We supply locks to site contractors, plant hirers and utilities, whose crews lose keys and share gates, toolboxes and doors.
We want a weatherproof keypad padlock with a long shackle that needs no key.

1. Volume: 50,000 a year.
2. It opens with a code typed on ten digit keys and a confirm key, or from a phone within 1 m. It shows by light whether the code was right, and can be used in the dark. Key centres are at least 12 mm apart, for gloves.
3. The shackle passes hasp holes of 11 mm. Closed, it leaves a clear space of at least 20 mm wide by 40 mm high.
4. Once released, it opens with a pull of 30 N or less. The shackle stays with the lock and swings aside. Pushing it home locks it without a code, and a lock that is released but not opened locks itself again.
5. Locked, it bears a straight pull of 2 kN on the shackle without yielding. After a tug, a hanging lock returns to its locked position unaided.
6. It runs on batteries sold in ordinary shops. The user can change them while the lock is shut, and this must not expose whatever releases the shackle.
7. It hangs outdoors all year in rain and dust, at -30 to +60 °C. Water that enters an open lock must run out again.
8. Closed, it is at most 200 mm high, 70 mm wide and 50 mm deep, and weighs at most 800 g.
9. The front carries two lasting marks that cannot easily be picked off, with printable areas of at least 35 x 10 mm and 30 x 6 mm.
10. We are a lock maker with machining, presswork, assembly and test. Our regular suppliers cover forging, casting, sintering, plastics and rubber moulding, springs, wire and sheet work, heat treatment, plating, painting, electronics and standard hardware.

## Design

**What has to hold, and what has to let go**

Two demands pull against each other. The locked shackle must bear 2 kN, yet a small battery motor has to free it at -30 °C. So the motor must never carry the shackle's load or do the work of locking. It should only move a loose piece out of the way.

An 11 mm hasp hole suits 3/8 inch bar, 9.525 mm. With the legs 32 mm apart, 22.5 mm stays free between them. The shackle is case-hardening steel 16MnCr5, bent, notched and drilled while soft, then hardened and chromed.

I could lock the short leg only. Then 2 kN at the middle of the bow acts 16 mm from the held leg, and the legs must take 32 Nm of tilt in their holes. Locking both legs gives each 1 kN and no tilt. Each leg gets a notch, and a hardened roller of 9 x 14 mm enters it by 2.3 mm.

A motor-driven cam directly between the rollers is the obvious way to hold them apart. But that motor would have to spread the rollers and draw the hanging body up the shackle, on a cold battery. A solenoid bolt is simpler still, but a knock along its axis can shift it. I choose a sprung wedge between the rollers, the blocker. Springs do the work, and a separate latch cam under the blocker's post only forbids it to drop.

The notch flanks lie 30° from the leg's axis and the blocker's ramps 35°. A roller between flank and pocket roof would jam only at a friction above tan 30° = 0.58. To open, the rollers go in 2.3 mm and push the blocker down 2.3 / tan 35° = 3.3 mm.

At 2 kN, ignoring friction, each leg pushes its roller in with 1000 / tan 30° = 1,730 N. The ramps turn that into 2 x 1,730 x tan 35° = 2.4 kN down the post. On the post's foot, 2.4 x 3 mm between its rounded edges, that is 330 MPa, which calls for hardened sintered steel; the model names no hardening yet. The post presses the cam's nose straight onto a seat in the body, so the motor shaft feels none of it.

The motor, a bought 3 V gear motor, turns a crank pin through 140° in a slot of the cam, and the nose swings 40° aside. At both ends the crank stands square to the slot, so a knock on the cam pushes through the motor's axis and cannot turn it.

The springs must also bring a hanging lock back after a tug. The body weighs about 690 - 130 = 560 g, or 5.5 N. Four stainless springs of 0.35 mm wire, 3.3 mm across with 16 coils, have a rate of 70,000 x 0.35⁴ / (8 x 2.95³ x 16) = 0.32 N/mm each. Fitted 11.1 mm short of their free length, they give 14.2 N. That draws the shackle in with 14.2 x tan 30° / tan 35° = 11.7 N before friction, and I estimate 7 to 8 N after it. The price is a firmer pull to open. Two springs of 0.45 mm wire could give the same 14.2 N, but at twice the rate they would end the stroke at 22.7 N and take a pull of 31 N. The four end it at 14.2 + 4 x 0.32 x 3.3 = 18.4 N, with about 810 MPa in the wire, some 40% of its tensile strength.

The shackle rises 32 mm, which puts the short leg 2.5 mm above its rubber collar. There a 3 mm spring pin in the long leg meets a stop and swings in a race 3.5 mm high, so a swung shackle can't be pushed down. A sealed switch under the long leg closes 0.8 mm before home, and the controller then turns the cam back.

**A battery door that leads nowhere**

Two AAA alkaline cells also give 3 V, but alkaline cells are not rated for -30 °C. One CR123A lithium cell is, at 17 x 34.5 mm. Upright it would add 17.5 mm of height, taking the lock from 175.5 to 193 mm and adding zinc. I lay it across the foot, where the body is wide enough.

The body is hot-chamber die-cast zinc. Milling its pockets from bar makes no sense at 50,000 a year. They all open to the front or back with 1° of draft or more, and slides form the leg holes and the cell's window. A 2 mm deck separates the cell's bay from the motor, and the cell's leads leave by a duct that turns a corner. The door is cast too, and held by two screws under a snap-on cap.

The back plate, also cast, lies flush in a rebate. Screws could be undone, so four studs cast on the body are spun over it instead.

**Keys and rain**

Eleven separate buttons would need eleven seals. One silicone mat with all the keys needs one rim and a small ring round each of the bezel's four screws, squeezed between a polycarbonate bezel and the body. It is sprayed black and laser-cleared at the digits, so lamps shine through. A light ring in the confirm key shows right or wrong. The mat's beads, 2.4 mm high on a 1 mm mat, are pressed in by 0.9 mm, or 26%. A 0.9 mm steel guard covers the lower half of the board, where the motor's driver and plug sit.

Bare painted zinc would save two walls, but leave the drains and stud heads in view and reach. Two ASA covers, 2 mm thick and injection moulded, close round the body and are welded in the plane of the legs. EPDM collars wipe the legs. Rain that gets past an open leg hole leaves through two 2.5 mm drains.

The marks are aluminium plates, blanked, embossed and glued into recesses. Between the keypad's window and the sloping brow only 12 mm of face is flat, so the upper plate is folded over the edge of the brow.

The blocker and cam are pressed and sintered, the rollers headed and ground. The motor mount, driver and cell holder are injection moulded, and the cell's contacts are stamped from spring strip. Motor, switch, cell, retaining pin, pull ribbon and screws are bought.

**Order of assembly**

The grommet, the drive and the switch go into the body from behind, then the cell holder with its contacts. From the front follow board, guard, keypad and bezel, whose screws enter from behind. Then come collars, shackle and retaining pin; blocker, springs and rollers; gasket and back plate, spun fast. Cell and door, covers, name plates and cap finish it.

**Against the brief**

- Keys: spacing met, 13.2 mm at the closest. The soft nubs may need 0.9 to 1.0 mm of travel at the finger, and more where the bezel bows. The keys stand only 0.6 mm proud of it, so for gloves they must be taller.
- Lamps: to be tested, in sunlight and in the dark.
- Phone at 1 m: to be tested. The aerial sits in a zinc compartment, which costs range.
- Hasp and clear space: met. The bar is 9.5 mm, and a 20 mm wide space is 48 mm high above the collars.
- Opening pull of 30 N: to be tested. The pull follows the springs' force at the end of the stroke, so I estimate 31 x 18.4 / 22.7 = 25 N greased. Friction of 0.2 would still mean some 37 N, which is too much. So the ramps and notches need a coat that keeps friction near 0.1, and the pull must also be measured at -30 °C and with old grease.
- Swinging aside: met. The short leg passes 2.5 mm above its collar, of which the race's play takes 0.5 mm and the leg's tilt under 1 mm, and the pin keeps the shackle in the lock.
- Relocking: missed with a flat cell, otherwise to be tested, since it rests on the controller and a working cell. With a flat one an open lock does not relock, and nothing senses the cam itself. If a released shackle isn't lifted, a timer in the controller must turn the cam back. Before each release the controller is to test the cell under load, and refuse if it could not also turn the cam back. A cell that dies while the lock is open still leaves it unlocked.
- 2 kN: to be tested. I estimate that the body's roof starts to yield at 2.5 to 3.3 kN, which is modest for a bar this thick.
- Return after a tug: missed by the sum. Only about 1 N is to spare once the switch's plunger has taken some 0.8 N, and the collars' lips use it up: one alone is meant to hold up the open shackle, 1.3 N. The lips must be eased, something else must hold the open shackle, and the return must then be tested. A pull above about 20 N opens the switch while it lasts, so the controller ignores the switch while the cam is shut. Hauling on the shackle during release can pinch the cam, so the controller must notice a stalled motor and try again.
- Battery: met; the bay gives no way to the latch, motor or their leads. The holder is marked for polarity but not keyed. Reversed, a lithium cell could drive current through the controller, overheat and burst, so a transistor beside the cell's plug on the board blocks it. From the front, someone who destroys the keypad and the upper board can still reach the controller, so the motor's driver must obey only coded commands.
- Weather and temperature: to be tested. Gaskets start near 20% squeeze, but creep may leave 12% at the weakest places, and the keypad 8% with all tolerances against it. Along its sides the bezel relies on the welded cover to press it down.
- Drainage: to be tested.
- Size and mass: met, 175.5 x 62 x 43.2 mm and 690 g.
- Marks: areas met, with fields of about 41 x 13 mm, folded across, and 34 x 7 mm. Their hold against picking and weather is to be tested.

The retaining pin bears on a small area of zinc and will mark it; what jerk it bears has to be worked out.

**A cold pull, a weak return and a cell that dies**

The model that follows has nothing that turns the cam back without its cell, so an open lock stays unlocked when the cell dies. A capacitor on the board, charged before each release, must store that turn for as long as the lock may stay open. That miss, the return after a tug, and the pull with cold or old grease, hold up its release for production.

design.py (build123d, millimetres) builds the pieces and their assembly, and ends with product, the parts list, where each made piece names the folder of its shop programs. Its other words: bodies: what moves as one, the first standing still; joins: how the copies of a body hold; joints: a tree, each at 0 in the pose drawn; after: joints that move first; holds_by: the pair that keeps a setting, or hand, or load; flexible: thin and springy; stops: copies that meet at the end of a range; loops: pins that close a linkage; followers: pushed along until they touch; springs: their two ends; cables: drawn only; order: each copy with the way it comes from, and how far; show: about six seconds of the product at work; along: threaded on before the wire is fixed; limbs: a latch, tab or flap that bends as part of its piece; yearly: how many are made in a year; spec: the ratings, loads, sizes and flows of such a product; turn: leaves its place by turning. Part 1 of 2:

FILE: design.py
"""Weatherproof keypad padlock: two rollers, a wedge blocker and a motor-driven latch cam in a covered zinc body."""
from functools import cache
from math import asin, cos, degrees, radians, sin, tan

from build123d import *


DRAFT = 1
SIDES = (-1, 1)
UP, DOWN = (Align.CENTER, Align.CENTER, Align.MIN), (Align.CENTER, Align.CENTER, Align.MAX)

# Cover
WIDTH, SEAM, TOP, TAPER = 62, 4.3, 107, 1
FRONT, BACK, WALL = -28, 15, 2
CORNER, EDGE, CREASE, SLOPE = 5, 2, 96.5, 30
GROOVES, GROOVE_R, GROOVE_DEPTH = [33 + 9 * k for k in range(6)], 1.9, 0.9
SIDE_RIBS, TONGUES = (14, 37.5), [(8, 30), (53.5, 57.5), (81, 103)]
RECESS, SHEET, EMBOSS = 0.8, 0.46, 0.5
MARKING, MARKING_Z = (45, 16.6, 2.8, 1.6), 97.1  # width, height, corner, rim
BADGE, BADGE_AT = (37, 10.2, 2, 1), (5.5, 13.9)
CAP_X, CAP_Y, CAP_RIM = 27.4, (-24.4, 11.4), 6.9  # the rim that enters the cover
CAP_BEAD, CAP_BEAD_Z, CAP_BEAD_L, NAIL_W, NAIL_H, DRAIN_D = 0.9, 5.7, 14, 16, 1.6, 2.5
GATE_X, GATE_W, GATE_L, GATE_ROOM = 28.6, 1.4, 2, 0.7  # the covers' gates, and the depth of the cap's pocket under them
COLLAR_D, COLLAR_TIP, COLLAR_H, SEAM_EDGE = 19, 15.6, 4.5, 0.5
LIP_T, LIP_FREE, LIP_TIGHT = 0.6, 1.4, 0.2

# Keypad
PAD_Z, COLUMN, ROW, KEY_W, KEY_H = 55, 13.2, 14.4, 12.2, 10.3
ROWS = [PAD_Z + ROW * k for k in (1.5, 0.5, -0.5, -1.5)]
KEYS = [(COLUMN * k, z, KEY_W) for z in ROWS[:3] for k in (-1, 0, 1)] + [(-COLUMN, ROWS[3], KEY_W), (COLUMN / 2, ROWS[3], COLUMN + KEY_W)]
PANEL_W, PANEL_H, RING_D, RING_BORE, RING_L, RING_BARB = 42.4, 56.6, 7, 4.2, 2.8, 0.5
KEY_Y, PANEL_Y = -27.4, -26.8
BEZEL_Y, MAT_Y, SEAT_Y, BOARD_Y, BOSS_Y = FRONT + WALL, -24.2, -21.7, -19, -18  # faces, front to back
MAT_W, MAT_H, SEAT_H, MAT_T, WEB, KEY_TOP = 49.8, 81.4, 66.4, 1, 0.5, 1.6
BEAD_W, BEAD_H, BOSS_D, SOCKET_D = 1.1, 2.4, 5, 8.6  # tall, soft beads follow the bezel where it bows between its screws
BOARD_W, BOARD_H, BOARD_T = 43.6, 60, 1.6
BUTTON_H, NUB_GAP, KEY_STROKE = 1.6, 0.2, 0.5  # a switch closes 0.15 after its nub meets it
LAMP_DROP, RESISTOR_X = 2.8, 3.3  # from the middle of a key
GUARD_T, GUARD_TOP = 0.91, 58
GUARD_Y, NUB_Y = BOARD_Y - BOARD_T - GUARD_T, BOARD_Y - BOARD_T - BUTTON_H - NUB_GAP
POSTS, PEG_D = [(s * 18.5, PAD_Z + k * 25.5) for s in SIDES for k in (-1, 0, 1)], 2.5
GUARD_POSTS, PEG_HEAD = [(x, z) for x, z in POSTS if z < GUARD_TOP], (4, 0.8)
BEZEL_SCREWS = [(s * x, PAD_Z + t * 36.5) for s in SIDES for x, t in ((13.5, -1), (17.5, 1))]
DRIVE_PLUG, CELL_PLUG, PLUG_PITCH, PEN_X = (-12, 39.7), (10, 36), 1, 2  # JST SH sockets; the wall round the drive's

# Shackle
BAR = 9.525
LEG, HEIGHT = 16, 175.5
SHORT_END, LONG_END, CHAMFER, LIFT = 82, 44.5, 1.2, 32
PIN_D, PIN_L, PIN_TIP = 3, 10, 6.7  # the pin stands out at the back only
RACE_Z, RACE_H, KEYWAY_W, KEYWAY_H = 82, 3.5, 3.8, 4  # the race in which the pin swings, and the keyway under it
BEND_Z, PIN_Z = HEIGHT - BAR / 2 - LEG, RACE_Z - PIN_D / 2 - LIFT

# Body
BODY_X, NOSE_X, INNER, FOOT, HEAD = 26.9, 25.2, 24.3, 7, 103.5
NOSE_Y, STEP_Y, FLOOR, RIB, RIM, RIM_T = -16.2, -9.2, -7.2, 7.2, 10.2, 1.1
DISH_Y, DISH_X, DISHES = 9.2, 22, [(12, 24.5), (37, 93)]
LEG_HOLE, ROOF, BULKHEAD, ROOT = 10, 97.5, 26.2, 0.35
SILL, LINTEL, DECK, WELL_Z = FOOT + 2.6, HEAD - 2.6, BULKHEAD + 2, SHORT_END - 1.2
STUDS, STUD_D, STUD_HEAD = [(s * 7.2, z) for s in SIDES for z in (32.3, 97.8)], 4.5, (6.6, 1.2)
WEEPS = [(-1, 3, WELL_Z + 1, 7), (1, 0, DECK + 1, 3.5)]  # side, y, z and depth of the drains of the legs' wells
GROMMET_X, GROMMET_Z, GROMMET_D, GROMMET_T = -7, 40.2, 6.2, 1.5
WIRE_D, WIRE_SPREAD = 0.8, 1.8
DUCT_X, DUCT_Z, DUCT_W, DUCT_H, DUCT_END = 8, 26.25, 4.4, 3.5, -8  # the cell's plug, a JST SHR-02V-S of 5 x 3 x 2.8, passes lengthwise

# Latch
ROLLER_D, ROLLER_L, ROLLER_EDGE, ROLLER_Z, BITE, RAMP, FLANK = 9, 14, 0.6, 90, 2.3, 35, 30
ROLLER_X, NOTCH_R = LEG - BAR / 2 + BITE - ROLLER_D / 2, ROLLER_D / 2 + 0.045
BLADE, BLADE_TOP, BASE, BASE_Z, POST, SHELF = 1.8, 100.5, 6.1, 79.5, 3, 75
SPRING_HOLE, SPRINGS = 3.5, [(s * 3.6, t * 3.5, SHELF - t * 3.5 * tan(radians(DRAFT))) for s in SIDES for t in SIDES]  # they stand on the shelf, which has draft
SPRING_D, SPRING_WIRE, SPRING_COILS, SPRING_L, SPRING_FREE = 3.3, 0.35, 16, 11, 22.1  # the four draw the hanging body up the shackle; long and soft, they keep the opening pull low
CAM_X, CAM_Z, CAM_T, JOURNAL_D, JOURNAL_L = -8, 68.9, 3.6, 4, 5
REACH, CRANK, CRANK_PIN, NOSE_W, POST_GAP = 10.5, 3.6, 3, 3.4, 0.6
HALF_SWING = degrees(asin(CRANK / REACH))
FORK, THROW, CRANK_REST = 180 - HALF_SWING, REACH * cos(radians(HALF_SWING)), 90 - HALF_SWING
POST_Z = CAM_Z + CAM_T + POST_GAP
DROP = POST_Z - CAM_Z
MOTOR_X, MOTOR_Z, MOTOR_SCREWS, MOUNT_T = CAM_X - REACH, 56.7, 9, 1.8
DISC_R, DISC_T, SHAFT_L = 5.3, 1.5, 10
DISC_Z = CAM_Z - 0.5 - DISC_T - MOTOR_Z
TAB_X, TAB_SCREW_Z, TAB_PEG_Z, TAB_T = -8.3, 52, 47, 2
SWITCH_T, SWITCH_Y, SWITCH_HOLES, PLUNGER_X, PLUNGER_FREE = 5.8, 2, 6.5, -1.5, 7.2
PRESSED = 1.6  # the switch closes 0.8 before the shackle is home: beyond the rollers' play, and with the post clear of the cam
SWITCH_X, SWITCH_Z = LEG - PLUNGER_X, LONG_END - PLUNGER_FREE + PRESSED

# Cell compartment
CELL_D, CELL_L, CELL_NUB, CELL_Y, CELL_Z = 17, 34.5, 1.1, -3.1, 15.8  # CR123A
BAY_X, BAY_W, BAY_ROOF, HOLDER_T, HOLDER_FOOT = 18.9, CELL_D + 0.6, 24.6, 1.2, 10.1
STRIP, LEAF_W, TAIL_W, KNEE_Z, BEND_R, LEAD, LEAD_L = 0.2, 6, 3.6, 22, 0.8, 30, 3.5
TAIL_Z = BAY_ROOF + HOLDER_T - 0.5  # the tails end inside the holder's roof, clear of the zinc bulkhead
LEAN, EYE_D, EYE_Z, BARB, BARB_Z = 11, 1.5, 23.5, 0.25, BAY_ROOF + 0.3
STOP_X, STOP_Y, TIP_W, TIP_H = CELL_L / 2 - CELL_NUB + 0.4, 4.8, LEAF_W + 1, 3  # the cell's stop, and the notches for the contacts' tips
RIBBON_W, RIBBON_T, RIBBON_R = 10, 0.15, CELL_D / 2 + 0.12
DOOR_T, DOOR_SCREW_X, GASKET, SQUEEZED, PAD = 2.5, 23, 1.5, 1.2, (40.8, 23.2, 2)


def across(y, way=-1):
    """A sketch plane at depth y, with z up, that looks to the front (-1) or to the back (1)."""
    return Plane(origin=(0, y, 0), x_dir=(-way, 0, 0), z_dir=(0, way, 0))


def block(x0, x1, z0, z1, r, y0, y1, draft=DRAFT, edge=0):
    """A rounded block that has its sizes at y0 and narrows toward y1, where its edge may be rounded."""
    way = 1 if y1 > y0 else -1
    with BuildPart() as solid:
        with BuildSketch(across(y0, way)) as outline:
            with Locations((-way * (x0 + x1) / 2, (z0 + z1) / 2)):
                Rectangle(abs(x1 - x0), z1 - z0)
            if r:
                fillet(outline.vertices(), r)
        extrude(amount=abs(y1 - y0), taper=draft)
        if edge:
            fillet(solid.faces().sort_by(Axis.Y)[-(way > 0)].edges(), edge)
    return solid.part


def pad(x, z, w, h, r, y0, y1, draft=DRAFT):
    return block(x - w / 2, x + w / 2, z - h / 2, z + h / 2, r, y0, y1, draft)


def peg(x, z, d, y0, y1, draft=DRAFT):
    way = 1 if y1 > y0 else -1
    with BuildPart() as solid:
        with BuildSketch(across(y0, way)):
            with Locations((-way * x, z)):
                Circle(d / 2)
        extrude(amount=abs(y1 - y0), taper=draft)
    return solid.part


def pocket(x0, x1, z0, z1, floor=FLOOR, r=1):
    """A pocket of the body, open to the back, that has its sizes in the plane of the legs."""
    ease = RIM * tan(radians(DRAFT))
    return block(min(x0, x1) - ease, max(x0, x1) + ease, z0 - ease, z1 + ease, r, RIM, floor, edge=ROOT if r else 0)


def half_width(z):
    return WIDTH / 2 - (z - SEAM) * tan(radians(TAPER))


@cache
def skin(way, inset=0):
    """The front (-1) or back (1) half of the cover as a solid, inset from its outside."""
    z0, z1, depth = SEAM + 0.6 * inset, TOP - inset, (BACK if way > 0 else -FRONT) - inset
    with BuildPart() as solid:
        with BuildSketch(across(0, way)):
            Polygon(*[(s * (half_width(z) - inset), z) for s, z in ((1, z0), (1, z1), (-1, z1), (-1, z0))], align=None)
        extrude(amount=depth, taper=DRAFT)
        fillet(solid.faces().sort_by(Axis.Y)[-(way > 0)].edges().sort_by(SortBy.LENGTH)[-2:], CORNER - inset)
        if way < 0:
            split(bisect_by=Plane((0, FRONT, CREASE), z_dir=(0, cos(radians(SLOPE)), -sin(radians(SLOPE)))).offset(inset))
        roof = solid.faces().sort_by(Axis.Z)[-1]
        edges = [e for e in roof.edges() if abs(e.center().Y) > 0.1]
        if way < 0:
            brow = next(f for f in solid.faces() if abs(f.normal_at().Z - sin(radians(SLOPE))) < 0.01)
            edges += [e for e in brow.edges() if abs(e.center().X) > 1]
        fillet(edges, max(EDGE - inset, 0.5))
    return solid.part


def groove(way):
    """The cutter of one grip groove on the side x = 0: it runs out in the corner."""
    end, off = way * ((BACK if way > 0 else -FRONT) - CORNER), GROOVE_R - GROOVE_DEPTH
    with BuildPart() as cutter:
        with BuildLine():
            side = Line((off + tan(radians(DRAFT)), -way), (off - abs(end) * tan(radians(DRAFT)), end))
            JernArc(side @ 1, side % 1, 9, 45 * way)
        with BuildSketch(side ^ 0):
            Circle(GROOVE_R)
        sweep()
    return cutter.part


def openings(way):
    """The collars' holes and the opening for the cap."""
    end, x = CAP_Y[way > 0] + 0.1 * way, CAP_X + 0.3
    narrow = x - abs(end) * tan(radians(0.6))
    with BuildPart() as cutters:
        with BuildSketch() as plan:
            Polygon((-x, 0), (x, 0), (narrow, end), (-narrow, end), align=None)
            fillet(plan.vertices().group_by(Axis.Y)[-(way > 0)], 3)
        extrude(amount=FOOT, dir=(0, 0, 1))
        with Locations(*[(s * LEG, 0, TOP) for s in SIDES]):
            Cylinder(COLLAR_D / 2 + 0.05, 8)
    return cutters.part


def tongues(play=0):
    """The step of the welded joint: the inner half of the front cover's wall enters the back cover."""
    with BuildPart() as steps:
        with BuildSketch(across(0, 1)):
            for z0, z1 in TONGUES:
                Polygon(*[(half_width(z) - WALL + out, z) for z, out in ((z0 - play, -6 * play), (z0 - play, 0.9 + play), (z1 + play, 0.9 + play), (z1 + play, -6 * play))], align=None)
            mirror(about=Plane.YZ)
        extrude(amount=1.2 + play, taper=DRAFT)
    return steps.part


def cover_shell(way):
    with BuildPart() as shell:
        add(skin(way))
        add([skin(way, WALL), openings(way)], mode=Mode.SUBTRACT)
        cutter = groove(way)
        grooves = [Pos(half_width(z), 0, z) * cutter for z in GROOVES]
        add(grooves + [g.mirror(Plane.YZ) for g in grooves], mode=Mode.SUBTRACT)
    return shell.part


def creased(flat):
    """Folds what lies above z = 0 back with the cover's brow."""
    mitre = Plane(origin=(0, 0, 0), z_dir=(0, sin(radians(SLOPE / 2)), cos(radians(SLOPE / 2))))
    with BuildPart() as folded:
        add(flat.split(mitre, Keep.BOTTOM))
        add(flat.rotate(Axis.X, -SLOPE).split(mitre, Keep.TOP))
    return folded.part


def make_front_cover():
    with BuildPart() as ribs:  # they bear on the body
        add([block(s * (BODY_X - 0.25), s * WIDTH, z - 0.85, z + 0.85, 0, FRONT + 1, 0, 0.6) for z in SIDE_RIBS for s in SIDES])
        add(skin(-1, WALL / 2), mode=Mode.INTERSECT)
    with BuildPart() as cover:
        add([cover_shell(-1), ribs.part, tongues()])
        add(pad(0, PAD_Z - MAT_H / 2 - 0.6, 42, 1.2, 0.4, BEZEL_Y, MAT_Y - 0.1))  # under the bezel: holds the cover down on the collars
        add(pad(0, PAD_Z, PANEL_W + 0.4, PANEL_H + 0.4, 2.6, FRONT, FRONT + WALL + 0.01), mode=Mode.SUBTRACT)
        face = cover.faces().sort_by(Axis.Y)[0]
        fillet(face.inner_wires()[0].edges(), 0.9)
        w, h, r, _ = MARKING
        depth = Pos(0, FRONT, CREASE) * creased(pad(0, 0, WIDTH, 2 * h, 0, -1, RECESS, 0))
        add(depth & pad(0, MARKING_Z, w + 0.6, h + 0.6, r + 0.3, FRONT - 1, FRONT + 10), mode=Mode.SUBTRACT)
        w, h, r, _ = BADGE
        add(pad(*BADGE_AT, w + 0.5, h + 0.5, r + 0.25, FRONT, FRONT + RECESS), mode=Mode.SUBTRACT)
    return cover.part


def make_back_cover():
    with BuildPart() as cover:
        add(cover_shell(1))
        add(tongues(0.05), mode=Mode.SUBTRACT)
        for z0, z1 in DISHES:  # ribs that bear on the floors and upper walls of the back plate's dishes
            add([pad(0, z, 2 * DISH_X - 0.4, 1.2, 0.4, BACK - WALL, DISH_Y) for z in (z0 + 0.9, z1 - 0.6)])
    return cover.part


def embossed(w, h, r, rim, margin=0):
    """A name plate with a raised rim; its field lies on the floor of a recess in the face y = 0."""
    face, grow = RECESS - SHEET - EMBOSS, 2 * SHEET * tan(radians(22.5))
    with BuildPart() as plate:
        add(pad(0, 0, w + 2 * margin, h + 2 * margin, r, face, face + SHEET, 0))
        add(pad(0, 0, w - 2 * rim + grow, h - 2 * rim + grow, 1.2 + grow / 2, face + SHEET, RECESS, 45))
        add(pad(0, 0, w - 2 * rim, h - 2 * rim, 1.2, face, face + EMBOSS, 45), mode=Mode.SUBTRACT)
    return plate.part


def make_marking_plate(margin=0):
    (w, h, r, rim), middle = MARKING, MARKING_Z - CREASE
    more = (middle + h / 2) * (1 / cos(radians(SLOPE)) - 1)  # the sloping part is longer than it is high
    with BuildPart() as plate:
        add(creased(Pos(0, 0, middle + more / 2) * embossed(w, h + more, r, rim, margin + 3)))
        add(pad(0, middle, w + 2 * margin, h + 2 * margin, r, -1, 20, 0), mode=Mode.INTERSECT)
    return plate.part


def make_badge(margin=0):
    return embossed(*BADGE, margin)


def make_bottom_cap():
    middle, depth, top = (FRONT + BACK) / 2, CAP_Y[1] - CAP_Y[0], SEAM - 0.05
    with BuildPart() as cap:
        with BuildSketch(Plane.XY.offset(top).reverse()):
            with Locations((0, -middle)):
                RectangleRounded(WIDTH - 0.8, BACK - FRONT - 0.8, CORNER - 0.4)
        extrude(amount=top, taper=DRAFT)
        fillet(cap.edges().group_by(Axis.Z)[0], 2.8)
        chamfer(cap.edges().group_by(Axis.Z)[-1], SEAM_EDGE)
        with BuildSketch():  # recess under the front lip
            with Locations((0, FRONT - 1)):
                RectangleRounded(56, 8, 3.5)
        extrude(amount=2.5, taper=5, mode=Mode.SUBTRACT)
        with BuildSketch(Plane.XY.offset(top).reverse()):  # nail notch at the back
            with Locations((0, -BACK)):
                RectangleRounded(NAIL_W, 6, 2)
        extrude(amount=NAIL_H, taper=3, mode=Mode.SUBTRACT)
        with BuildSketch(Plane.XY.offset(top).reverse()):  # windows under the beads free them from the mould and drain the cover
            with GridLocations(2 * CAP_X + CAP_BEAD + 0.3, 0, 2, 1):
                Rectangle(CAP_BEAD + 0.3, CAP_BEAD_L + 4)
        extrude(amount=top, taper=-DRAFT, mode=Mode.SUBTRACT)
        with BuildSketch(Plane.XY.offset(top).reverse()):  # a pocket clears the covers' gate vestiges
            with Locations((GATE_X, 0)):
                RectangleRounded(GATE_W + 0.6, 2 * GATE_L + 1.4, 0.4)
        extrude(amount=GATE_ROOM, taper=3, mode=Mode.SUBTRACT)
        with BuildSketch(Plane.XY.offset(top)):
            with Locations((0, middle)):
                RectangleRounded(2 * CAP_X, depth, 3)
        extrude(amount=CAP_RIM - top)
        with BuildSketch(Plane.XZ):  # beads with a lead-in
            Polygon((CAP_X - 0.5, CAP_BEAD_Z), (CAP_X + CAP_BEAD, CAP_BEAD_Z), (CAP_X + CAP_BEAD, CAP_BEAD_Z + 0.2), (CAP_X, CAP_RIM), (CAP_X - 0.5, CAP_RIM), align=None)
            mirror(about=Plane.YZ)
        extrude(amount=CAP_BEAD_L / 2, both=True)
        with BuildSketch(Plane.XY.offset(CAP_RIM).reverse()):
            with Locations((0, -middle)):
                RectangleRounded(2 * CAP_X - 2.8, depth - 2.8, 1.6)
        extrude(amount=CAP_RIM - WALL, taper=DRAFT, mode=Mode.SUBTRACT)
        with Locations((0, middle, WALL)), GridLocations(2 * CAP_X - 8, depth - 8, 2, 2):  # drains
            Hole(DRAIN_D / 2, WALL)
    return cap.part


def make_collar():
    neck, lip = TOP - HEAD, BAR / 2 - LIP_TIGHT  # a thin, free lip wipes the leg and holds the open shackle up
    top, bore = neck + COLLAR_H, lip + LIP_FREE
    with BuildPart() as collar:
        with BuildSketch(Plane.XZ) as section:
            Polygon((bore + 0.3, 0), (10.7, 0), (10.7, 1.8), (COLLAR_D / 2, 1.8), (COLLAR_D / 2, neck), (COLLAR_TIP / 2, top),
                    (lip, top), (lip, top - LIP_T), (bore, top - LIP_T - 0.2), align=None)
            fillet(section.vertices().group_by(Axis.Y)[-1].sort_by(Axis.X)[-1], 1)
        revolve(axis=Axis.Z)
    return collar.part


def make_bezel():
    with BuildPart() as bezel:
        add(block(-MAT_W / 2, MAT_W / 2, PAD_Z - MAT_H / 2, PAD_Z + MAT_H / 2, 3, MAT_Y, BEZEL_Y, edge=0.6))  # the cover backs it
        add(pad(0, PAD_Z, PANEL_W, PANEL_H, 2.4, BEZEL_Y, PANEL_Y))
        fillet(bezel.faces().sort_by(Axis.Y)[0].edges(), 0.3)
        add([pad(0, z, 2 * COLUMN + KEY_W + 1.4, KEY_H + 1, 1.2, PANEL_Y, MAT_Y) for z in ROWS], mode=Mode.SUBTRACT)
        add([peg(x, z, BOSS_D, MAT_Y, BOSS_Y) for x, z in BEZEL_SCREWS])
        add([peg(x, z, 1.9, BOSS_Y, BEZEL_Y + 1, 0.5) for x, z in BEZEL_SCREWS], mode=Mode.SUBTRACT)
    return bezel.part

def make_keypad():
    board, web = BOARD_Y - BOARD_T + 0.3, MAT_Y + WEB
    with BuildPart() as mat:
        add([pad(x, z, w, KEY_H, 0.9, MAT_Y, KEY_Y) for x, z, w in KEYS])
        fillet(mat.edges().group_by(Axis.Y)[0], 0.4)
        add(pad(0, PAD_Z, MAT_W, MAT_H, 3, MAT_Y, MAT_Y + MAT_T, 0))
        with BuildSketch(across(MAT_Y + MAT_T, 1)):  # sealing beads round the board and each screw, squeezed by a quarter
            with Locations((0, PAD_Z)):
                RectangleRounded(MAT_W - 1, SEAT_H - 1.2, 3)
                RectangleRounded(MAT_W - 1 - 2 * BEAD_W, SEAT_H - 1.2 - 2 * BEAD_W, 3 - BEAD_W, mode=Mode.SUBTRACT)
            with Locations(*BEZEL_SCREWS):
                Circle(SOCKET_D / 2 - 0.2)
                Circle(SOCKET_D / 2 - 0.2 - BEAD_W, mode=Mode.SUBTRACT)
        extrude(amount=BEAD_H)
        add([peg(x, z, BOSS_D + 0.2, MAT_Y + MAT_T, MAT_Y) for x, z in BEZEL_SCREWS], mode=Mode.SUBTRACT)
        add(pad(0, PAD_Z, BOARD_W, BOARD_H, 2, MAT_Y + MAT_T, board))  # presses the board onto its posts
        add(block(-MAT_W / 2, MAT_W / 2, PAD_Z - BOARD_H / 2 - 0.2, GUARD_TOP + 0.3, 0, board, GUARD_Y + 0.3), mode=Mode.SUBTRACT)
        add([pad(0, z, 41.2, ROW - 1.4, 1, board, web) for z in ROWS], mode=Mode.SUBTRACT)
        add([peg(x, z, PEG_HEAD[0] + 0.6, board, GUARD_Y - PEG_HEAD[1] - 0.2) for x, z in GUARD_POSTS], mode=Mode.SUBTRACT)
        # Each key is cored out to a thin skirt, with a nub over its switch
        add([pad(x, z, w - 2 * WEB, KEY_H - 2 * WEB, 0.5, web, KEY_Y + KEY_TOP) for x, z, w in KEYS], mode=Mode.SUBTRACT)
        add(pad(*KEYS[-1][:2], RING_D + 3, KEY_H - WEB, 0, web, KEY_Y + KEY_TOP, -DRAFT))
        add([peg(x, z, 2.6, NUB_Y, KEY_Y + KEY_TOP, -12) for x, z, _ in KEYS])
        add(facing(KEYS[-1][0], KEY_Y + RING_L, KEYS[-1][1], -1) * make_light_ring(), mode=Mode.SUBTRACT)
    return mat.part


def make_light_ring():
    with BuildPart() as ring:
        Cylinder(RING_D / 2, RING_L, align=UP)
        Cylinder(RING_D / 2 + RING_BARB, 0.8, align=UP)  # a bead that the key closes over
        Hole(RING_BORE / 2)
    return ring.part

def make_board():
    with BuildPart() as board:
        with BuildSketch():
            RectangleRounded(BOARD_W, BOARD_H, 2)
            with Locations(*[(x, z - PAD_Z) for x, z in POSTS]):
                Circle(PEG_D / 2 + 0.1, mode=Mode.SUBTRACT)
        extrude(amount=BOARD_T)
    return board.part


def guard_windows():
    """Middle, width and height of the guard's window for the switch and lamps of each key that it lies under."""
    low = LAMP_DROP + 1.1
    return [(x + 1.2, z - PAD_Z - (low - high) / 2, RESISTOR_X + 4.2, low + high) for x, z, w in KEYS if z < GUARD_TOP for high in [low if w > KEY_W else 1.9]]


def make_guard():  # a steel lid over the motor's driver, plug and leads
    with BuildPart() as guard:
        with BuildSketch():
            with Locations((0, -BOARD_H / 2)):
                RectangleRounded(BOARD_W, GUARD_TOP - PAD_Z + BOARD_H / 2, 2, align=(Align.CENTER, Align.MIN))
            with Locations(*[(x, z - PAD_Z) for x, z in GUARD_POSTS]):
                Circle(PEG_D / 2 + 0.1, mode=Mode.SUBTRACT)
            for x, y, w, h in guard_windows():
                with Locations((x, y)):
                    RectangleRounded(w, h, 0.8, mode=Mode.SUBTRACT)
        extrude(amount=GUARD_T)
    return guard.part


def make_shackle():
    x, z, apex = NOTCH_R * cos(radians(FLANK)), NOTCH_R * sin(radians(FLANK)), NOTCH_R / sin(radians(FLANK))
    with BuildPart() as shackle:
        with BuildLine(Plane.XZ):
            Line((-LEG, SHORT_END), (-LEG, BEND_Z))
            ThreePointArc((-LEG, BEND_Z), (0, BEND_Z + LEG), (LEG, BEND_Z))
            Line((LEG, BEND_Z), (LEG, LONG_END))
        with BuildSketch(Plane.XY.offset(SHORT_END)):
            with Locations((-LEG, 0)):
                Circle(BAR / 2)
        sweep()
        chamfer(shackle.faces().filter_by(GeomType.PLANE).edges(), CHAMFER)
        with BuildSketch(Plane.XZ):  # notches whose shallow flanks push the rollers out even when dry
            with Locations((ROLLER_X, ROLLER_Z)):
                Circle(NOTCH_R)
                Polygon((x, -z), (x, z), (0, apex), (0, -apex), align=None)
            mirror(about=Plane.YZ)
        extrude(amount=BAR, both=True, mode=Mode.SUBTRACT)
        add(peg(LEG, PIN_Z, PIN_D, BAR, PIN_TIP - PIN_L, 0), mode=Mode.SUBTRACT)  # blind: its floor stops the pin
        with Locations(facing(LEG, PIN_TIP - PIN_L, PIN_Z, -1)):
            Cone(PIN_D / 2, 0, PIN_D / 2 * tan(radians(20)), align=UP, mode=Mode.SUBTRACT)
    return shackle.part


def leg_channel(x, z0):
    with BuildPart() as channel:
        add(pocket(x - LEG_HOLE / 2, x + LEG_HOLE / 2, z0, ROLLER_Z, -LEG_HOLE / 2, 0))
        fillet(channel.faces().sort_by(Axis.Y)[0].edges().filter_by(Axis.Z), LEG_HOLE / 2 - 0.15)
    return channel.part


def slide_cores():
    """The leg holes and the cell's window."""
    with BuildPart() as cores:
        with Locations(*[(s * LEG, 0, ROOF - 0.5) for s in SIDES]):
            Cone(LEG_HOLE / 2, LEG_HOLE / 2 + 0.08, HEAD - ROOF + 0.5, align=UP)
        with BuildSketch(Plane.XY.offset(FOOT)):
            with Locations((0, CELL_Y)):
                RectangleRounded(CELL_L + 1.3, BAY_W + 0.1, 0.8)
        extrude(amount=3, taper=DRAFT)
    return cores.part


def front_cores():
    """The duct for the cell's leads, which turns a corner under a zinc roof, and the holes that core out the roof under the upper studs."""
    return [pad(DUCT_X, DUCT_Z, DUCT_W, DUCT_H, 0.5, NOSE_Y - 0.5, DUCT_END), *[peg(s * 5.5, ROOF + 1, 3.6, STEP_Y, 2, 1.8) for s in SIDES]]


@cache
def body_casting():
    lean, slot, guide, seat = tan(radians(DRAFT)), ROLLER_D / 2 + 0.25, BASE + 0.25, SWITCH_Y - SWITCH_T / 2
    with BuildPart() as body:
        with BuildSketch(Plane.XY.offset(FOOT)) as plan:
            Polygon((0, NOSE_Y), (NOSE_X - lean * (STEP_Y - NOSE_Y), NOSE_Y), (NOSE_X, STEP_Y), (BODY_X - lean * (RIM - STEP_Y), STEP_Y), (BODY_X, RIM), (0, RIM), align=None)
            mirror(about=Plane.YZ)
            fillet([v for v in plan.vertices() if v.Y < 0 and abs(v.X) > 1], 0.5)
        extrude(amount=HEAD - FOOT)
        # Front: the board's compartment, whose wall is the keypad's seat
        add(pad(0, PAD_Z, MAT_W + 0.2, SEAT_H, 3, NOSE_Y + 1, SEAT_Y))
        x, z = BOARD_W / 2 + 0.7, BOARD_H / 2 + 0.7
        add([block(-x, x, PAD_Z - z, PAD_Z + z, 2, SEAT_Y, NOSE_Y, edge=ROOT), block(-x, x, DECK + 0.2, PAD_Z + z, 2, SEAT_Y, STEP_Y, edge=ROOT),
             block(-13, 13, PAD_Z + SEAT_H / 2 + 0.3, HEAD - 2.2, 2, NOSE_Y, STEP_Y, 2.2, ROOT), block(-x, x, 96, HEAD - 2.2, 2, NOSE_Y, STEP_Y, 2.2, ROOT)], mode=Mode.SUBTRACT)
        add([pad(s * ROLLER_X, HEAD - 9, 2.8, 16, 0, STEP_Y, NOSE_Y) for s in SIDES])  # ribs that brace the roof over the rollers
        # Two walls pen in the motor's driver, plug and leads behind the guard
        add([block(-x, PEN_X + 1.6, PAD_Z - 0.8, PAD_Z + 0.8, 0, STEP_Y, BOARD_Y + 0.6), block(PEN_X, PEN_X + 1.6, PAD_Z - z - 1, PAD_Z, 0, STEP_Y, BOARD_Y + 0.6),
             block(PEN_X + 1, DUCT_X + DUCT_W, DECK - 0.5, DECK + 1.3, 0, STEP_Y, NOSE_Y)])
        add([pad(1.07 * x, z, 7.4, 4, 1, STEP_Y, BOARD_Y) for x, z in POSTS] + [peg(x, z, PEG_D, BOARD_Y, BOARD_Y - 1.4) for x, z in POSTS if z > GUARD_TOP])
        add([peg(x, z, SOCKET_D + 0.2, NOSE_Y + 1, SEAT_Y) for x, z in BEZEL_SCREWS] + [block(TAB_X - 2.8, TAB_X + 2.8, TAB_SCREW_Z - 2.8, PAD_Z + 0.5, 0.9, STEP_Y, -16.8)])
        # Back: a rebate for the plate, the latch, the drive, and the cell's bay under an unbroken bulkhead
        add([block(RIM_T - BODY_X, BODY_X - RIM_T, FOOT + RIM_T, HEAD - RIM_T, 2, RIM, RIB),
             pocket(-ROLLER_X - slot, ROLLER_X + slot, ROLLER_Z - slot, ROLLER_Z + slot, r=slot),
             pocket(-BLADE - 0.25, BLADE + 0.25, ROLLER_Z, LINTEL),
             pocket(-guide, guide, SHELF, ROLLER_Z),
             pocket(-POST / 2 - 0.35, POST / 2 + 0.35, CAM_Z + 1, SHELF + 2),
             pocket(-INNER, guide, CAM_Z - 0.04, SHELF - 2),
             pocket(-INNER, -guide - 2, CAM_Z, WELL_Z - 2),
             pocket(-INNER, CAM_X + 4.2, CAM_Z - 8, SHELF - 2),
             pocket(guide + 2, INNER, CAM_Z - 8, RACE_Z - RACE_H - KEYWAY_H),
             pocket(guide + 2, INNER, RACE_Z - RACE_H, RACE_Z, r=0.6),
             pocket(-20.6, 20.6, SILL, BULKHEAD, CELL_Y - BAY_W / 2 - HOLDER_T - 0.3), *front_cores()], mode=Mode.SUBTRACT)
        for s in SIDES:
            add([pocket(s * (LEG - LEG_HOLE / 2 - 0.1), s * INNER, ROLLER_Z - slot, ROOF, -LEG_HOLE / 2),
                 pocket(s * 15.3, s * INNER, ROLLER_Z - slot, ROOF),
                 pocket(s * 1.25, s * INNER, DECK, CAM_Z - 4),
                 pocket(s * 14.5, s * INNER, CELL_Z, BULKHEAD),
                 pocket(s * 17, s * INNER, SILL, CELL_Z + 4, CELL_Y + 3.4)], mode=Mode.SUBTRACT)
        add([leg_channel(-LEG, WELL_Z), leg_channel(LEG, RACE_Z - RACE_H - KEYWAY_H - 2), slide_cores()], mode=Mode.SUBTRACT)
        add([block(x - 3.1, x + 3.1, BULKHEAD + 0.3, z + 3.1, 1.5, FLOOR, RIB) for x, z in STUDS if z < PAD_Z] + [peg(TAB_X, TAB_PEG_Z, 2.55, FLOOR, FLOOR + TAB_T)])
        # A gutter drains the motor's room toward the right weep; a notch passes the switch's leads
        add([pocket(-12, 12, DECK, DECK + 1.4, RIB - 2, 0), pocket(-3, 3, GROMMET_Z - 1, GROMMET_Z + 1, RIB - 3, 0)], mode=Mode.SUBTRACT)
        # The long leg lands on a ledge, whose two ribs carry the switch; a pad backs the leg while its pin is pressed in
        add([block(LEG - LEG_HOLE / 2, INNER + 1, LONG_END - 2.6, LONG_END + lean * (seat - FLOOR), 0, FLOOR, seat), pad(LEG, PIN_Z - 1, 3, 7, 0, FLOOR, -LEG_HOLE / 2)])
        for s in SIDES:
            x = SWITCH_X + s * SWITCH_HOLES / 2
            add([block(x - 1.6, x + 1.6, SWITCH_Z - 1.6, LONG_END - 1, 1, FLOOR, seat), peg(x, SWITCH_Z, 1.9, seat, seat + 4, 0.6)])
        add([peg(GROMMET_X, GROMMET_Z, GROMMET_D + 0.07, FLOOR, STEP_Y), peg(GROMMET_X, GROMMET_Z, GROMMET_D + 4, STEP_Y, FLOOR - GROMMET_T)], mode=Mode.SUBTRACT)
        for x, z in BEZEL_SCREWS:  # wells for the screws' heads, sockets for the bezel's bosses
            add([peg(x, z, 5.2, -4, NOSE_Y), peg(x, z, 2.5, NOSE_Y, BOSS_Y), peg(x, z, BOSS_D + 0.4, SEAT_Y, BOSS_Y)], mode=Mode.SUBTRACT)
    return body.part


def studs(spun):
    """The cast studs that rivet the back plate and the guard to the body: spun over, or straight, as they are cast."""
    with BuildPart() as rivets:
        for places, d, (head, high), y0, y1 in ((STUDS, STUD_D, STUD_HEAD, RIB, RIM), (GUARD_POSTS, PEG_D, PEG_HEAD, BOARD_Y, GUARD_Y)):
            way = 1 if y1 > y0 else -1
            if spun:
                add([peg(x, z, d, y0, y1) for x, z in places] + [peg(x, z, head, y1, y1 + way * high, 20) for x, z in places])
            else:
                add([peg(x, z, d, y0, y1 + way * high * (head / d) ** 2 * 0.95) for x, z in places])
    return rivets.solids()


def make_body(spun=True):
    with BuildPart() as body:
        add([body_casting(), *studs(spun)])
        add(peg(TAB_X, TAB_SCREW_Z, 2.5, FLOOR, FLOOR - 7, 0), mode=Mode.SUBTRACT)
        with Locations(*[(s * DOOR_SCREW_X, CELL_Y, FOOT + 3.25) for s in SIDES]):
            Cylinder(2.5 / 2, 6.5, mode=Mode.SUBTRACT)
        for s, y, z, depth in WEEPS:
            with Locations((s * (BODY_X - depth / 2), y, z)):
                Cylinder(DRAIN_D / 2, depth, rotation=(0, 90, 0), mode=Mode.SUBTRACT)
    return body.part


def saddle(z0, z1):
    """A half bearing on the back plate that closes the long leg's channel."""
    with BuildPart() as half:
        add(block(LEG - LEG_HOLE / 2 + 0.05, LEG + LEG_HOLE / 2 - 0.05, z0, z1, 0, RIB, 3.2))
        with Locations((LEG, 0, 0)):
            Cylinder(LEG_HOLE / 2, HEAD, align=UP, mode=Mode.SUBTRACT)
    return half.part


def make_back_plate():  # sunk flush into the body, so that no edge can be levered
    flange, edge, floor = RIB + SQUEEZED, RIM_T + 0.15, RACE_Z - RACE_H
    with BuildPart() as plate:
        add(block(edge - BODY_X, BODY_X - edge, FOOT + edge, HEAD - edge, 1.9, flange, RIM))
        add([block(-INNER, INNER, z0, z1, 0.8, flange, RIB) for z0, z1 in ((SILL, BULKHEAD + 0.25), (DECK - 0.25, LINTEL))])
        add([block(-DISH_X, DISH_X, z0, z1, 0.8, RIM, DISH_Y, 3) for z0, z1 in DISHES], mode=Mode.SUBTRACT)
        add(pad(CAM_X + 6.5, CAM_Z + CAM_T / 2, 8, CAM_T + 2, 1, RIB, RIB + 0.8, 5), mode=Mode.SUBTRACT)  # room for the cam's nose
        for s in SIDES:  # pads guide the legs
            add(block(s * (ROLLER_X + ROLLER_D / 2 + 0.3), s * (LEG + 4.5), RACE_Z + 0.3, ROLLER_Z + 4, 1, RIB, LEG_HOLE / 2, 2))
        # The pin swings between two saddles, and passes the lower one only when the short leg is over its hole
        add([saddle(RACE_Z, RACE_Z + 3), saddle(floor - KEYWAY_H, floor)])
        add(pad(LEG, floor - KEYWAY_H / 2, KEYWAY_W, KEYWAY_H + 1, 0, RIB, 3, -DRAFT), mode=Mode.SUBTRACT)
        add(peg(SWITCH_X, SWITCH_Z + 2, 4, RIB, SWITCH_Y + SWITCH_T / 2 + 0.3))
        add([peg(x, z, STUD_D + 0.2, RIB, RIM) for x, z in STUDS], mode=Mode.SUBTRACT)
    return plate.part


def make_back_gasket():  # one loop round the works and one round the cell's bay
    gap, cord = RIM_T + 0.2, 1.1
    with BuildPart() as gasket:
        with BuildSketch():
            with Locations((0, (FOOT + HEAD) / 2)):
                RectangleRounded(2 * (BODY_X - gap), HEAD - FOOT - 2 * gap, 1.8)
            for z0, z1 in ((FOOT + gap + cord, (BULKHEAD + DECK - cord) / 2), ((BULKHEAD + DECK + cord) / 2, HEAD - gap - cord)):
                with Locations((0, (z0 + z1) / 2)):
                    RectangleRounded(2 * (BODY_X - gap - cord), z1 - z0, 0.7, mode=Mode.SUBTRACT)
        extrude(amount=GASKET / 2, both=True)
        fillet(gasket.faces().filter_by(Axis.Z).edges(), 0.4)
    return gasket.part


def make_roller():
    with BuildPart() as roller:
        Cylinder(ROLLER_D / 2, ROLLER_L)
        fillet(roller.edges().filter_by(GeomType.CIRCLE), ROLLER_EDGE)
    return roller.part


def blocker_outline():
    """Blade, ramps and base; the ramps touch the rollers."""
    touch_x, touch_z = ROLLER_X - ROLLER_D / 2 * cos(radians(RAMP)), ROLLER_Z - ROLLER_D / 2 * sin(radians(RAMP))
    ramp = [(x, touch_z + (touch_x - x) / tan(radians(RAMP))) for x in (BASE, BLADE)]
    side = [(POST / 2, POST_Z), (POST / 2, BASE_Z), (BASE, BASE_Z), *ramp, (BLADE, BLADE_TOP)]
    with BuildSketch() as outline:
        Polygon(*side, *[(-x, z) for x, z in side[::-1]], align=None)
        fillet([v for v in outline.vertices() if v.Y > BASE_Z + 1], 0.8)
        fillet([v for v in outline.vertices() if v.Y < BASE_Z + 1], 0.3)
    return outline.sketch


def make_blocker():
    with BuildPart() as blocker:
        with BuildSketch(Plane.XZ):
            add(blocker_outline())
        extrude(amount=ROLLER_L / 2, both=True)
        add([block(-BASE, BASE, POST_Z - 1, BASE_Z, 0, s * POST / 2, s * ROLLER_L, 0) for s in SIDES], mode=Mode.SUBTRACT)
        with Locations(*[(x, y, z + SPRING_L / 2) for x, y, z in SPRINGS]):
            Cylinder(SPRING_HOLE / 2, SPRING_L, mode=Mode.SUBTRACT)
    return blocker.part


def make_spring():
    with BuildPart() as spring:
        with BuildSketch():
            Circle(SPRING_D / 2)
            Circle(SPRING_D / 2 - SPRING_WIRE, mode=Mode.SUBTRACT)
        extrude(amount=SPRING_L)
    return spring.part


def make_latch_cam():
    inner, outer = REACH - CRANK - 0.2, THROW - 0.08  # the slot's outer end stops the driver
    with BuildPart() as cam:
        with BuildSketch() as outline:
            Circle(3.6)
            RectangleRounded(-CAM_X + POST / 2 + 0.1, NOSE_W, 0.8, align=(Align.MIN, Align.CENTER))
            with PolarLocations(outer / 2, 1, FORK):
                SlotCenterToCenter(outer, 6.4)
            with PolarLocations((inner + outer) / 2, 1, FORK):
                SlotCenterToCenter(outer - inner, CRANK_PIN + 0.2, mode=Mode.SUBTRACT)
            fillet([v for v in outline.vertices() if abs(Vector(v).length - 3.6) < 0.01 and abs(v.Y) > 0.1], 0.8)
        extrude(amount=CAM_T)
        Cylinder(JOURNAL_D / 2 - 0.1, JOURNAL_L, align=DOWN)
    return cam.part


def make_driver():
    with BuildPart() as driver:
        with BuildSketch(Plane.XY.offset(DISC_Z).reverse()):
            Circle(3)
        extrude(amount=6, taper=DRAFT)
        with Locations((0, 0, DISC_Z)):
            Cylinder(DISC_R, DISC_T, align=UP)
        with BuildSketch(Plane.XY.offset(DISC_Z + DISC_T)):
            with Locations((CRANK, 0)):
                Circle(CRANK_PIN / 2)
        extrude(amount=3.2, taper=0.6)
        with BuildSketch():  # D bore, 0.09 tight on the 3 mm motor shaft: the flat drives, and the cam above keeps the driver on
            Circle(1.455)
            with Locations((0, 1.96)):
                Rectangle(3, 2, mode=Mode.SUBTRACT)
        extrude(amount=SHAFT_L, mode=Mode.SUBTRACT)
    return driver.part


def make_motor_mount():
    with BuildPart() as mount:
        add(block(-INNER + 0.5, TAB_X + 4.1, MOTOR_Z, MOTOR_Z + MOUNT_T, 0, FLOOR, RIB - 0.2, 0))
        with BuildSketch(Plane.XY.offset(MOTOR_Z).reverse()):
            with Locations((TAB_X, -FLOOR - TAB_T / 2 - 0.03)):
                Rectangle(8.2, TAB_T + 0.06)
        extrude(amount=MOTOR_Z - TAB_PEG_Z + 2, taper=0.6)
        with BuildSketch(across(FLOOR)):  # an open slot takes the screw and the body's peg
            with Locations((TAB_X, TAB_SCREW_Z)):
                Circle(1.3)
                Trapezoid(2.8, 9, 89.36, align=(Align.CENTER, Align.MAX))
        extrude(amount=-TAB_T - 1, mode=Mode.SUBTRACT)
        with BuildSketch(Plane.XY.offset(MOTOR_Z + MOUNT_T)):
            with Locations((CAM_X, 0)):
                Circle(3.6)
        extrude(amount=CAM_Z - MOTOR_Z - MOUNT_T, taper=DRAFT)
        with Locations((CAM_X, 0, CAM_Z)):
            Hole(JOURNAL_D / 2)
        with BuildSketch(Plane.XY.offset(MOTOR_Z)):
            with Locations((CAM_X, 0)):
                Circle(JOURNAL_D / 2 + 0.3)
        extrude(amount=CAM_Z - JOURNAL_L - MOTOR_Z, taper=DRAFT, mode=Mode.SUBTRACT)
        with Locations((MOTOR_X, 0, CAM_Z)):
            Hole(2.1)
            with GridLocations(0, MOTOR_SCREWS, 1, 2):
                Hole(0.9)
    return mount.part

def make_cell_holder():
    with BuildPart() as holder:
        with BuildSketch(Plane.XY.offset(HOLDER_FOOT)):
            RectangleRounded(2 * (BAY_X + HOLDER_T), BAY_W + 2 * HOLDER_T + 0.1, 1.5)
        extrude(amount=BAY_ROOF + HOLDER_T - HOLDER_FOOT, taper=0.6)
        with BuildSketch(Plane.XY.offset(HOLDER_FOOT)):
            RectangleRounded(2 * BAY_X + 0.32, BAY_W + 0.2, 0.6)
        extrude(amount=BAY_ROOF - HOLDER_FOOT, taper=0.6, mode=Mode.SUBTRACT)
        with BuildSketch(Plane.XY.offset(BAY_ROOF).reverse()):  # in a knock the cell's shoulder meets this rib before its nub can crush the contact
            with Locations((STOP_X, -STOP_Y)):
                Rectangle(BAY_X + HOLDER_T / 2 - STOP_X, HOLDER_T, align=(Align.MIN, Align.CENTER))
        extrude(amount=BAY_ROOF - HOLDER_FOOT - TIP_H, taper=0.6)
        chamfer(holder.edges(Select.LAST).group_by(Axis.Z)[0].sort_by(Axis.X)[0], 1.5)
        with BuildSketch(Plane.YZ):  # the contacts' tips swing into these notches
            with Locations((0, HOLDER_FOOT)):
                Trapezoid(TIP_W, TIP_H, 87, align=(Align.CENTER, Align.MIN))
        extrude(amount=BODY_X, both=True, mode=Mode.SUBTRACT)
        with Locations(*[(s * (BAY_X - STRIP / 2), 0, BAY_ROOF + HOLDER_T / 2) for s in SIDES]):  # slots that grip the contacts' tails
            Box(STRIP, TAIL_W - 0.08, HOLDER_T, mode=Mode.SUBTRACT)
        with Locations(*[(s * (BAY_X - 0.6), 0, BAY_ROOF + HOLDER_T / 2) for s in SIDES]):
            Box(1.2, TAIL_W - 1.2, HOLDER_T, mode=Mode.SUBTRACT)
        for x, z in BEZEL_SCREWS:  # slots let a driver through to the bezel's lower screws
            if z < BULKHEAD:
                with BuildSketch(Plane.XZ):
                    with Locations((x, HOLDER_FOOT)):
                        Trapezoid(5.2, z + 2.6 - HOLDER_FOOT, 90 - DRAFT, align=(Align.CENTER, Align.MIN))
                extrude(amount=BAY_W, both=True, mode=Mode.SUBTRACT)
        with Locations((DUCT_X, -BAY_W / 2, TAIL_Z)):  # the leads leave by this notch
            Box(DUCT_W, 3, 2 * (TAIL_Z - EYE_Z + WIRE_D), mode=Mode.SUBTRACT)
        with BuildSketch(Plane.XY.offset(BAY_ROOF)):  # marks for the cell's poles
            with GridLocations(BAY_X + 7, 0, 2, 1):
                Rectangle(5, 1.2)
            with Locations(((BAY_X + 7) / 2, 0)):
                Rectangle(1.2, 5)
        extrude(amount=0.3, mode=Mode.SUBTRACT)
    return holder.part


def make_ribbon():  # hooked round the holder's wall and laid round the cell: its free end pulls the cell out
    outside, rim = -BAY_W / 2 - HOLDER_T - 0.05 - RIBBON_T / 2, HOLDER_FOOT - CELL_Z - RIBBON_T / 2
    with BuildPart() as ribbon:
        with BuildSketch(Plane.YZ):
            with BuildLine():
                FilletPolyline((outside + 0.1, 4), (outside, rim), (-RIBBON_R, rim), (-RIBBON_R, 0), radius=0.2)
                CenterArc((0, 0), RIBBON_R, 180, -300)
            trace(line_width=RIBBON_T)
        extrude(amount=RIBBON_W / 2, both=True)
    return ribbon.part

def contact_line():
    """The middle of the strip from its tail down: knee, crest on the cell's pole, lead-in."""
    x, crest = BAY_X - STRIP / 2, CELL_L / 2 + STRIP / 2 - 0.09
    z = KNEE_Z - (x - crest) / tan(radians(LEAN))
    return [(x, TAIL_Z), (x, KNEE_Z), (crest, z), (crest + LEAD_L * sin(radians(LEAD)), z - LEAD_L * cos(radians(LEAD)))]


def tail_edge():
    y = TAIL_W / 2
    return [(y, BAY_ROOF), (y, BARB_Z), (y + BARB, BARB_Z), (y, TAIL_Z), (y, TAIL_Z + 1)]


def make_cell_contact():
    with BuildPart() as contact:
        with BuildSketch(Plane.XZ):
            with BuildLine():
                FilletPolyline(*contact_line(), radius=BEND_R + STRIP / 2)
            trace(line_width=STRIP)
        extrude(amount=LEAF_W / 2, both=True)
        with BuildSketch(Plane.YZ):  # the shoulders bear under the holder's roof and the barbs bite into it; the wire is soldered in the eye
            Polygon(*tail_edge(), (LEAF_W, TAIL_Z + 1), (LEAF_W, BAY_ROOF), align=None)
            mirror(about=Plane.YZ)
            with Locations((0, EYE_Z)):
                Circle(EYE_D / 2)
        extrude(amount=BODY_X, mode=Mode.SUBTRACT)
    return contact.part


def make_battery_door():
    w, h, r = PAD
    with BuildPart() as door:
        with BuildSketch(Plane.XY.reverse()):
            RectangleRounded(2 * DOOR_SCREW_X + 5.4, h + 2.6, 3)
        extrude(amount=DOOR_T, taper=2)
        with BuildSketch(Plane.XY.offset(-DOOR_T).reverse()):  # ribs keep it flat against the gasket
            with GridLocations(0, 9, 1, 2):
                RectangleRounded(2 * DOOR_SCREW_X + 3.6, 2.6, 1)
        extrude(amount=2, taper=3)
        with BuildSketch(Plane.XY.reverse()):
            RectangleRounded(w + 0.3, h + 0.3, r)
        extrude(amount=SQUEEZED, taper=3, mode=Mode.SUBTRACT)
        with GridLocations(2 * DOOR_SCREW_X, 0, 2, 1):
            Hole(2.8 / 2)
    return door.part


def make_door_gasket():
    with BuildPart() as gasket:
        with BuildSketch():
            RectangleRounded(*PAD)
        extrude(amount=GASKET)
    return gasket.part


def make_grommet():
    r, neck = GROMMET_D / 2, -GROMMET_T - 0.1  # the waist is squeezed in the partition, which closes the holes on the wires
    with BuildPart() as grommet:
        with BuildSketch(Plane.XZ):
            Polygon((0, 1.2), (r + 1.3, 1.2), (r + 1.3, 0), (r + 0.2, 0), (r + 0.2, neck), (r + 0.6, neck), (r + 0.6, neck - 0.3),
                    (r - 0.2, neck - 1.3), (0, neck - 1.3), align=None)
        revolve(axis=Axis.Z)
        with GridLocations(WIRE_SPREAD, WIRE_SPREAD, 2, 2):
            Hole(WIRE_D / 2)
    return grommet.part


# Bought parts
def pan_screw(d, length, head, high, point=0):
    with BuildPart() as screw:
        Cylinder(head / 2, high, align=UP)
        fillet(screw.edges().sort_by(Axis.Z)[-1], high / 2)
        Cylinder(d / 2, length, align=DOWN)
        chamfer(screw.edges().sort_by(Axis.Z)[0], 0.35 * d if point else 0.12 * d)
        with Locations((0, 0, high)), PolarLocations(0, 2, angular_range=180):
            Box(0.55 * head, 0.12 * head, high, mode=Mode.SUBTRACT)
    return screw.part


def make_retaining_pin():
    with BuildPart() as pin:
        Cylinder(PIN_D / 2, PIN_L)
        chamfer(pin.edges().filter_by(GeomType.CIRCLE), 0.3)
        Cylinder(PIN_D / 2 - 0.6, PIN_L, mode=Mode.SUBTRACT)
        with Locations((0, -PIN_D / 2)):
            Box(0.36, PIN_D, PIN_L, mode=Mode.SUBTRACT)
    return pin.part


def make_motor():
    with BuildPart() as motor:
        with Locations((0, 0, -9)):
            Cylinder(6, 15, align=DOWN)
            Box(13, 10, 15, align=DOWN, mode=Mode.INTERSECT)
            Cylinder(2.5, 16, align=DOWN)
            Box(12, 10, 1, align=UP)
        Box(12, 10, 1.5, align=DOWN)
        with Locations((4.9, -3.9), (-4.9, 3.9)):
            Cylinder(1, 8.5, align=DOWN)
        Cylinder(2, 0.8, align=UP)
        Cylinder(1.53, 4, mode=Mode.SUBTRACT)
        with GridLocations(MOTOR_SCREWS, 0, 2, 1):
            Cylinder(0.8, 4, mode=Mode.SUBTRACT)
        with Locations((-4, 0, -24), (4, 0, -24)):
            Box(0.4, 1.8, 3, align=DOWN)
    return motor.part


def make_motor_shaft():
    with BuildPart() as shaft:
        with Locations((0, 0, -4.5)):
            Cylinder(1.5, SHAFT_L + 4.5, align=UP)
            Cylinder(3.5, 2.8, align=UP)
        with Locations((0, 2, 1)):
            Box(3, 2, 10, align=UP, mode=Mode.SUBTRACT)
    return shaft.part


def make_switch():
    with BuildPart() as case:
        with Locations((0, 1.75)):
            Box(12.8, 6.5, SWITCH_T, align=UP)
        with GridLocations(SWITCH_HOLES, 0, 2, 1):
            Cylinder(1, SWITCH_T, align=UP, mode=Mode.SUBTRACT)
        with Locations((PLUNGER_X, 3.3, SWITCH_T / 2)):
            Cylinder(0.85, 3.4, rotation=(90, 0, 0), mode=Mode.SUBTRACT)
        with Locations((0, -3.25, SWITCH_T / 2)), GridLocations(5.08, 0, 3, 1):
            Box(0.5, 3.5, 1.2)
    return case.part


def make_switch_plunger():
    with BuildPart() as plunger:
        Cylinder(0.8, 3.6, align=DOWN)
        fillet(plunger.edges().sort_by(Axis.Z)[-1], 0.3)
    return plunger.part


def make_cell():
    with BuildPart() as cell:
        Cylinder(CELL_D / 2, CELL_L - CELL_NUB, align=UP)
        fillet(cell.edges().filter_by(GeomType.CIRCLE), 0.6)
        Cylinder(2.8, CELL_L, align=UP)
    return cell.part


def facing(x, y, z, way):
    """A place whose z axis points to the front (-1) or to the back (1)."""
    return Pos(x, y, z) * Rot(-90 * way, 0, 0)


if __name__ == "__main__":
    collar, roller, spring, contact = make_collar(), make_roller(), make_spring(), make_cell_contact()
    bezel_screw, motor_screw, screw = pan_screw(2.2, 8, 4.2, 1.8, True), pan_screw(1.6, 3, 3.2, 1.3), pan_screw(2.5, 8, 5, 2.1)
    motor = Pos(MOTOR_X, 0, MOTOR_Z)
    assembly = Compound(children=[
        Location() * make_body(),  # Body-1
        Location() * make_front_cover(),  # Front cover-1
        Location() * make_back_cover(),  # Back cover-1
        Location() * make_bottom_cap(),  # Bottom cap-1
        Pos(0, FRONT, CREASE) * make_marking_plate(),  # Marking plate-1
        Pos(BADGE_AT[0], FRONT, BADGE_AT[1]) * make_badge(),  # Badge-1
        *[Pos(s * LEG, 0, HEAD) * collar for s in SIDES],  # Collar
        Location() * make_bezel(),  # Bezel-1
        Location() * make_keypad(),  # Keypad-1
        facing(KEYS[-1][0], KEY_Y + RING_L, KEYS[-1][1], -1) * make_light_ring(),  # Light ring-1
        facing(0, BOARD_Y, PAD_Z, -1) * make_board(),  # Board-1
        facing(0, BOARD_Y - BOARD_T, PAD_Z, -1) * make_guard(),  # Guard-1
        *[facing(x, NOSE_Y, z, 1) * bezel_screw for x, z in BEZEL_SCREWS],  # Bezel screw
        facing(GROMMET_X, FLOOR, GROMMET_Z, 1) * make_grommet(),  # Grommet-1
        Location() * make_shackle(),  # Shackle-1
        facing(LEG, PIN_TIP - PIN_L / 2, PIN_Z, -1) * make_retaining_pin(),  # Retaining pin-1
        *[facing(s * ROLLER_X, 0, ROLLER_Z, -1) * roller for s in SIDES],  # Roller
        Location() * make_blocker(),  # Blocker-1
        *[Pos(x, y, z) * spring for x, y, z in SPRINGS],  # Spring
        Pos(CAM_X, 0, CAM_Z) * make_latch_cam(),  # Latch cam-1
        motor * Rot(0, 0, CRANK_REST) * make_driver(),  # Driver-1
        motor * Rot(0, 0, 90) * make_motor(),  # Motor-1
        motor * Rot(0, 0, CRANK_REST) * make_motor_shaft(),  # Motor shaft-1
        Location() * make_motor_mount(),  # Motor mount-1
        *[motor * Pos(0, s * MOTOR_SCREWS / 2, MOUNT_T) * motor_screw for s in SIDES],  # Motor screw
        facing(TAB_X, FLOOR + TAB_T, TAB_SCREW_Z, 1) * screw,  # Mount screw-1
        facing(SWITCH_X, SWITCH_Y + SWITCH_T / 2, SWITCH_Z, -1) * make_switch(),  # Switch-1
        Pos(LEG, SWITCH_Y, LONG_END) * make_switch_plunger(),  # Switch plunger-1
        Pos(0, CELL_Y, 0) * make_cell_holder(),  # Cell holder-1
        *[Pos(0, CELL_Y, 0) * Rot(0, 0, turn) * contact for turn in (180, 0)],  # Cell contact
        Pos(-CELL_L / 2, CELL_Y, CELL_Z) * Rot(0, 90, 0) * make_cell(),  # Cell-1
        Pos(0, CELL_Y, CELL_Z) * make_ribbon(),  # Pull ribbon-1
        facing(0, RIB + SQUEEZED / 2, 0, -1) * make_back_gasket(),  # Back gasket-1
        Location() * make_back_plate(),  # Back plate-1
        Pos(0, CELL_Y, FOOT) * make_battery_door(),  # Battery door-1
        Pos(0, CELL_Y, FOOT - SQUEEZED) * make_door_gasket(),  # Door gasket-1
        *[Pos(s * DOOR_SCREW_X, CELL_Y, FOOT - DOOR_T) * Rot(180, 0, 0) * screw for s in SIDES],  # Door screw
    ])


def made(folder, material, finish, **more):
    return {"folder": folder, "material": material, "finish": finish, **more}
